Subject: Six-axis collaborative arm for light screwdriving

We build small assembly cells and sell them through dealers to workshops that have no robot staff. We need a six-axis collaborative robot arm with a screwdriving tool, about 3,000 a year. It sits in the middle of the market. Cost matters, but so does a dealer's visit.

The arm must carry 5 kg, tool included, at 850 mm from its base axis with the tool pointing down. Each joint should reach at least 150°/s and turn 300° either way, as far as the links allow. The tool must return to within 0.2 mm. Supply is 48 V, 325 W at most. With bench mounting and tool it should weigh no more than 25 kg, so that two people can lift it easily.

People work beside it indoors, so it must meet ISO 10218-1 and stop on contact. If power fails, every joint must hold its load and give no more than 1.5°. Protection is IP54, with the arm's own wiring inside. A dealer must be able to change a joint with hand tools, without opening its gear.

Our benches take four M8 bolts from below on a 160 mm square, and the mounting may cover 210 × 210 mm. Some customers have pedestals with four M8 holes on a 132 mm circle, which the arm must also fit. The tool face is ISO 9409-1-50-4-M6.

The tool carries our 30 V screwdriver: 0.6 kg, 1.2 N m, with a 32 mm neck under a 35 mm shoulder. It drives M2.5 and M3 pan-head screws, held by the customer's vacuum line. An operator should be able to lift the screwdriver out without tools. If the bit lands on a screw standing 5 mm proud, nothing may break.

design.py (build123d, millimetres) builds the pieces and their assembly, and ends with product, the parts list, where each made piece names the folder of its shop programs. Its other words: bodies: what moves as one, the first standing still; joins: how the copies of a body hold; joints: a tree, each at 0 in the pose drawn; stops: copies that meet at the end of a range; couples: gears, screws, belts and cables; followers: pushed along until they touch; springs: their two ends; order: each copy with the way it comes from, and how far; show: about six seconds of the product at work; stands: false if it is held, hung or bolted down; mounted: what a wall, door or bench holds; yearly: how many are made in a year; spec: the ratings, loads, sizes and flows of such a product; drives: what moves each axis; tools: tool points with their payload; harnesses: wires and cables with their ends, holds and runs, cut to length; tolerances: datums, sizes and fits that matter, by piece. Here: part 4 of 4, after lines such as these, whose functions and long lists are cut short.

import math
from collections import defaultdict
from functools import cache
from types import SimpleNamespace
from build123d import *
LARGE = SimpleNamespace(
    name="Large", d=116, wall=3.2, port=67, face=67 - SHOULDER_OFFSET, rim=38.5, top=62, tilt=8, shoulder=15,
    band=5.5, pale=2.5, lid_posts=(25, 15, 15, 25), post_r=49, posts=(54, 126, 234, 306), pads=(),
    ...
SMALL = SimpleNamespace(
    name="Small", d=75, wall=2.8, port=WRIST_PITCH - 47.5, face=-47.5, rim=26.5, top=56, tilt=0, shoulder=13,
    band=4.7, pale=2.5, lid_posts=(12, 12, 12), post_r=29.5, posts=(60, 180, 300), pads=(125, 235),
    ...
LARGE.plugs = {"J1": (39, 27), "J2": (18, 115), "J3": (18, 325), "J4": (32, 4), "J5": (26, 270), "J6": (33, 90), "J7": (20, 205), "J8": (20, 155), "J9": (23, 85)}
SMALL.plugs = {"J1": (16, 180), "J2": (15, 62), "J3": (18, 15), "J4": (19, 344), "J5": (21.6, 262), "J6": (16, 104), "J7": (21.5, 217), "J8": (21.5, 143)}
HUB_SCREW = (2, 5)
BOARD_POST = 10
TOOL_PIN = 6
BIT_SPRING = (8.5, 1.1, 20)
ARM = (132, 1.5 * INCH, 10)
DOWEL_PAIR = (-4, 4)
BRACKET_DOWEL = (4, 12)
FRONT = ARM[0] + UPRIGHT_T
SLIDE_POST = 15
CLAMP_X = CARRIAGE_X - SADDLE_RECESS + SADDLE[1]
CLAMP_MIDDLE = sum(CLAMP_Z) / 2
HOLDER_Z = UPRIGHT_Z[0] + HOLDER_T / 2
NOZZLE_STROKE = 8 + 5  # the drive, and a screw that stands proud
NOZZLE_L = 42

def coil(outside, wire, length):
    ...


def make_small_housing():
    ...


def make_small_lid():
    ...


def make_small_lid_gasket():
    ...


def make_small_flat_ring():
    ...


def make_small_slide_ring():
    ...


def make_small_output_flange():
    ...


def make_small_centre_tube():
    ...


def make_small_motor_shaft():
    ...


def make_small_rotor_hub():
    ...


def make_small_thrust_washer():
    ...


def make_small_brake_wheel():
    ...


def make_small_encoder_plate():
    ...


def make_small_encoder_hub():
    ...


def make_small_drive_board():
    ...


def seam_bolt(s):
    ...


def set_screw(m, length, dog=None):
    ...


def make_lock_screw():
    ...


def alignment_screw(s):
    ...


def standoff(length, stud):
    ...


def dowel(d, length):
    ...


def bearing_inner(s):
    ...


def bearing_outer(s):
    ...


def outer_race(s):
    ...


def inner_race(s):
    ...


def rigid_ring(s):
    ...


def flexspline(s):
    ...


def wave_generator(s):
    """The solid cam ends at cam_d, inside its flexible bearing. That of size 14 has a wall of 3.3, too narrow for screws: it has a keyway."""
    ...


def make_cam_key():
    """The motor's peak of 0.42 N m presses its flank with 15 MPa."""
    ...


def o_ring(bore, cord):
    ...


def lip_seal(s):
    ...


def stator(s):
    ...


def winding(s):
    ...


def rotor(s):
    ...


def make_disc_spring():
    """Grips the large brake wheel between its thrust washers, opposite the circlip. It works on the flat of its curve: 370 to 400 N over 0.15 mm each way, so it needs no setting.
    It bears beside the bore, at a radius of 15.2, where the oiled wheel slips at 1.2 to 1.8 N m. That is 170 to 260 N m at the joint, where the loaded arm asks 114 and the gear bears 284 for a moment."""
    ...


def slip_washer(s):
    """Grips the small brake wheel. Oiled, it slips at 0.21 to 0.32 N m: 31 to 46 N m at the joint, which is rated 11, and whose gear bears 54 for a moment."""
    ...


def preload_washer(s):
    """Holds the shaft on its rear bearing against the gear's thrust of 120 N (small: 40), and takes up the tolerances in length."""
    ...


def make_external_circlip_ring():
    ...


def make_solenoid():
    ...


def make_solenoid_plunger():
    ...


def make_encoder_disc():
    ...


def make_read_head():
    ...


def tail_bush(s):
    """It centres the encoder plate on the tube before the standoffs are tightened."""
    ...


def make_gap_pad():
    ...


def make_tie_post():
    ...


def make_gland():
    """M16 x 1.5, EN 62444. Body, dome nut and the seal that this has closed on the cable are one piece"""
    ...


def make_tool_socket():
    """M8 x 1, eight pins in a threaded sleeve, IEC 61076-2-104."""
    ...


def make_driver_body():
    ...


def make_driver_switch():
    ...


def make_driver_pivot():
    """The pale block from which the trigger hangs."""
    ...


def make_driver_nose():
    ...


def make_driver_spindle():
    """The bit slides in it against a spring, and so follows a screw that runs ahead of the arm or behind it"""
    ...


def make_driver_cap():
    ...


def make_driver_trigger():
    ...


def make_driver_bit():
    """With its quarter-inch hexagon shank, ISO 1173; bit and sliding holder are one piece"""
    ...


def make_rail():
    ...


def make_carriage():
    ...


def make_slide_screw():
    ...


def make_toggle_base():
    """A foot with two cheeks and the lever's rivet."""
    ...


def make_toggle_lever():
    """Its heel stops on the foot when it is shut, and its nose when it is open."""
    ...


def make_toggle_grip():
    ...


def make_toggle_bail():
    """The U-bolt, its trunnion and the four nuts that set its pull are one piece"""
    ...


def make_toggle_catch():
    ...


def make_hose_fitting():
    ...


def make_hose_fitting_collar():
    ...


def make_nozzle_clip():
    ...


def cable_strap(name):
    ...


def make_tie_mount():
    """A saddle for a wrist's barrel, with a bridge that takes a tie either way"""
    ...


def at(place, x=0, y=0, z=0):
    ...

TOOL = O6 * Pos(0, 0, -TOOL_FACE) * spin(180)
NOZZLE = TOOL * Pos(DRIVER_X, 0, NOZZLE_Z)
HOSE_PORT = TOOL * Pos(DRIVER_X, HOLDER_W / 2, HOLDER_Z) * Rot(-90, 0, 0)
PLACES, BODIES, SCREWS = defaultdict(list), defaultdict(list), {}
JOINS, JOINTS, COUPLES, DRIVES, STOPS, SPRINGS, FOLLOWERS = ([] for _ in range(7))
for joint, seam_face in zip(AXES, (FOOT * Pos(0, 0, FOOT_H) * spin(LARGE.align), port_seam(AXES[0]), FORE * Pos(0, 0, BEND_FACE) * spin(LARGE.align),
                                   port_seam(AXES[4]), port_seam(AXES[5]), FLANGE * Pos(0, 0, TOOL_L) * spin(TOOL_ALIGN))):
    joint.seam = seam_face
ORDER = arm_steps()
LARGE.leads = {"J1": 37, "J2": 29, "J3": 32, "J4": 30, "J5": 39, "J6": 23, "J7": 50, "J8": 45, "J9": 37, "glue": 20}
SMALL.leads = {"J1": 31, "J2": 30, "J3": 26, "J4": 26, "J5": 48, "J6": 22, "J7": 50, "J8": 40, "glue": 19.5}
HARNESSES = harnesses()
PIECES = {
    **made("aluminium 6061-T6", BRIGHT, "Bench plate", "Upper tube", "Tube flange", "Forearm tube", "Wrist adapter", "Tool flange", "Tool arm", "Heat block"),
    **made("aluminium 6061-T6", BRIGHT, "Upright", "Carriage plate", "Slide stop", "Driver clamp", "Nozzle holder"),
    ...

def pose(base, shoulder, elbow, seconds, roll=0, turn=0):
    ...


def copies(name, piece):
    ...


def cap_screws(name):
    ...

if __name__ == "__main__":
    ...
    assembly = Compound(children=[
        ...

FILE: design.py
        *copies("Brake disc spring", make_disc_spring()),  # Brake disc spring
        *copies("Large preload washer", preload_washer(LARGE)),  # Large preload washer
        *copies("Small housing", make_small_housing()),  # Small housing
        *copies("Small lid", make_small_lid()),  # Small lid
        *copies("Small lid gasket", make_small_lid_gasket()),  # Small lid gasket
        *copies("Small flat ring", make_small_flat_ring()),  # Small flat ring
        *copies("Small slide ring", make_small_slide_ring()),  # Small slide ring
        *copies("Small output flange", make_small_output_flange()),  # Small output flange
        *copies("Small centre tube", make_small_centre_tube()),  # Small centre tube
        *copies("Small motor shaft", make_small_motor_shaft()),  # Small motor shaft
        *copies("Small rotor hub", make_small_rotor_hub()),  # Small rotor hub
        *copies("Small brake wheel", make_small_brake_wheel()),  # Small brake wheel
        *copies("Small thrust washer", make_small_thrust_washer()),  # Small thrust washer
        *copies("Small encoder plate", make_small_encoder_plate()),  # Small encoder plate
        *copies("Small encoder hub", make_small_encoder_hub()),  # Small encoder hub
        *copies("Small drive board", make_small_drive_board()),  # Small drive board
        *copies("Small flexspline", flexspline(SMALL)),  # Small flexspline
        *copies("Small rigid ring", rigid_ring(SMALL)),  # Small rigid ring
        *copies("Small wave generator", wave_generator(SMALL)),  # Small wave generator
        *copies("Small roller bearing outer race", outer_race(SMALL)),  # Small roller bearing outer race
        *copies("Small roller bearing inner race", inner_race(SMALL)),  # Small roller bearing inner race
        *copies("Small bearing outer ring", bearing_outer(SMALL)),  # Small bearing outer ring
        *copies("Small bearing inner ring", bearing_inner(SMALL)),  # Small bearing inner ring
        *copies("Small lip seal", lip_seal(SMALL)),  # Small lip seal
        *copies("Small O-ring", o_ring(*SMALL.o_ring)),  # Small O-ring
        *copies("Small output O-ring", o_ring(*SMALL.output_o_ring)),  # Small output O-ring
        *copies("Small stator", stator(SMALL)),  # Small stator
        *copies("Small stator winding", winding(SMALL)),  # Small stator winding
        *copies("Small rotor", rotor(SMALL)),  # Small rotor
        *copies("Small tail bush", tail_bush(SMALL)),  # Small tail bush
        *copies("Small seam bolt", seam_bolt(SMALL)),  # Small seam bolt
        *copies("Small alignment screw", alignment_screw(SMALL)),  # Small alignment screw
        *copies("Small wave washer", slip_washer(SMALL)),  # Small wave washer
        *copies("Small preload washer", preload_washer(SMALL)),  # Small preload washer
        *copies("Cam key", make_cam_key()),  # Cam key
        *copies("Tie post", make_tie_post()),  # Tie post
        *copies("Solenoid", make_solenoid()),  # Solenoid
        *copies("Solenoid plunger", make_solenoid_plunger()),  # Solenoid plunger
        *copies("Lock screw", make_lock_screw()),  # Lock screw
        *copies("Hub screw", set_screw(*HUB_SCREW)),  # Hub screw
        *copies("Bracket dowel", dowel(*BRACKET_DOWEL)),  # Bracket dowel
        *copies("Gap pad", make_gap_pad()),  # Gap pad
        *copies("Tool socket", make_tool_socket()),  # Tool socket
        *copies("Nozzle clip", make_nozzle_clip()),  # Nozzle clip
        *copies("Circlip", make_external_circlip_ring()),  # Circlip
        *copies("Hose fitting", make_hose_fitting()),  # Hose fitting
        *copies("Hose fitting collar", make_hose_fitting_collar()),  # Hose fitting collar
        *copies("Motor encoder disc", make_encoder_disc()),  # Motor encoder disc
        *copies("Output encoder disc", make_encoder_disc()),  # Output encoder disc
        *copies("Motor read head", make_read_head()),  # Motor read head
        *copies("Output read head", make_read_head()),  # Output read head
        *copies("Board standoff", standoff(BOARD_POST, 8)),  # Board standoff
        *copies("Lid standoff 12", standoff(12, 6)),  # Lid standoff 12
        *copies("Lid standoff 15", standoff(15, 6)),  # Lid standoff 15
        *copies("Lid standoff 25", standoff(25, 6)),  # Lid standoff 25
        *copies("Foot dowel", dowel(8, 20)),  # Foot dowel
        *copies("Tool dowel", dowel(TOOL_PIN, 12)),  # Tool dowel
        *copies("Cable gland", make_gland()),  # Cable gland
        *copies("Screwdriver body", make_driver_body()),  # Screwdriver body
        *copies("Screwdriver nose", make_driver_nose()),  # Screwdriver nose
        *copies("Screwdriver cap", make_driver_cap()),  # Screwdriver cap
        *copies("Screwdriver trigger", make_driver_trigger()),  # Screwdriver trigger
        *copies("Screwdriver switch", make_driver_switch()),  # Screwdriver switch
        *copies("Screwdriver pivot", make_driver_pivot()),  # Screwdriver pivot
        *copies("Screwdriver spindle", make_driver_spindle()),  # Screwdriver spindle
        *copies("Screwdriver spring", coil(*BIT_SPRING)),  # Screwdriver spring
        *copies("Screwdriver bit", make_driver_bit()),  # Screwdriver bit
        *copies("Guide rail", make_rail()),  # Guide rail
        *copies("Guide carriage", make_carriage()),  # Guide carriage
        *copies("Slide standoff", standoff(SLIDE_POST, 6)),  # Slide standoff
        *copies("Slide screw", make_slide_screw()),  # Slide screw
        *copies("Toggle base", make_toggle_base()),  # Toggle base
        *copies("Toggle lever", make_toggle_lever()),  # Toggle lever
        *copies("Toggle grip", make_toggle_grip()),  # Toggle grip
        *copies("Toggle bail", make_toggle_bail()),  # Toggle bail
        *copies("Toggle catch", make_toggle_catch()),  # Toggle catch
        *copies("Tie mount", make_tie_mount()),  # Tie mount
        *copies("Upper cable strap", cable_strap("Upper")),  # Upper cable strap
        *copies("Forearm cable strap", cable_strap("Forearm")),  # Forearm cable strap
        *copies("Wrist cable strap", cable_strap("Wrist")),  # Wrist cable strap
        *cap_screws("Large gear screw"),  # Large gear screw
        *cap_screws("Large output screw"),  # Large output screw
        *cap_screws("Large wave generator screw"),  # Large wave generator screw
        *cap_screws("Small gear screw"),  # Small gear screw
        *cap_screws("Small output screw"),  # Small output screw
        *cap_screws("Read head screw"),  # Read head screw
        *cap_screws("Heat block screw"),  # Heat block screw
        *cap_screws("Earth screw"),  # Earth screw
        *cap_screws("Lid screw"),  # Lid screw
        *cap_screws("Foot screw"),  # Foot screw
        *cap_screws("Tube screw"),  # Tube screw
        *cap_screws("Tool board screw"),  # Tool board screw
        *cap_screws("Tool screw"),  # Tool screw
        *cap_screws("Upright screw"),  # Upright screw
        *cap_screws("Holder screw"),  # Holder screw
        *cap_screws("Rail screw"),  # Rail screw
        *cap_screws("Carriage screw"),  # Carriage screw
        *cap_screws("Stop screw"),  # Stop screw
        *cap_screws("Pinch screw"),  # Pinch screw
        *cap_screws("Toggle screw"),  # Toggle screw
    ])

def dowel_positions(x, heights):
    """The bracket's dowel holes are reamed pair by pair in one set-up, and gauged."""
    return {"features": [{"at": [x, y, z], "d": BRACKET_DOWEL[0], "position": 0.02} for z in heights for y in DOWEL_PAIR]}


product = {
    "name": "Six-axis collaborative robot arm, 5 kg, 850 mm, with screwdriving tool",
    "yearly": 3000,
    "pieces": PIECES,
    "tolerances": {"Tool arm": dowel_positions(ARM[0] - 3, [-ARM[2] / 2]), "Upright": dowel_positions(FRONT - 3, [-ARM[2] / 2, HOLDER_Z]), "Nozzle holder": dowel_positions(FRONT + 3, [0]),
                   "Carriage plate": dowel_positions(CLAMP_X - 3, [CLAMP_MIDDLE]), "Driver clamp": dowel_positions(CLAMP_X + 3, [CLAMP_MIDDLE])},
    "bodies": dict(BODIES),
    "joins": JOINS,
    "joints": JOINTS,
    "stops": STOPS,
    "couples": COUPLES,
    "followers": FOLLOWERS,
    "springs": SPRINGS,
    # At full reach the shoulder holds about 100 N m with its 5 kg, and lifts them on 10.5 A; its peak leaves 50 N m for speeding up.
    "drives": DRIVES,
    "tools": [{"on": "Tool flange-1", "at": at(TOOL), "payload_kg": 5}],
    "harnesses": HARNESSES,
    "order": ORDER,
    "show": [pose(0, 7, 13, 0.7), pose(-75, -16, 36, 1.3, turn=35), pose(-75, -24, 25, 0.6, turn=35),
             {"move": {"bit": 1440, "nozzle": NOZZLE_STROKE, "bit float": 2}, "seconds": 1, "steady": True}, {"move": {"nozzle": 0, "bit float": 0}, "seconds": 0.2},
             pose(-40, -5, 50, 1.2, roll=50, turn=-30), pose(0, 7, 13, 0.9), pose(0, 0, 0, 0.6)],
    "stands": False,
    "mounted": ["Bench plate-1"],
    # The nozzle's air is a vacuum of 0.8 bar, not a pressure
    "spec": {"grams": 21700, "volts": 48, "watts": 325, "ip": 54, "mates": [["Tool flange-1", "PCD 50"], ["Foot-1", "PCD 132"]],
             "flows": [{"of": "air", "bar": 0.8, "in": at(NOZZLE, z=1 - NOZZLE_L), "out": at(HOSE_PORT, z=5)}]},
}
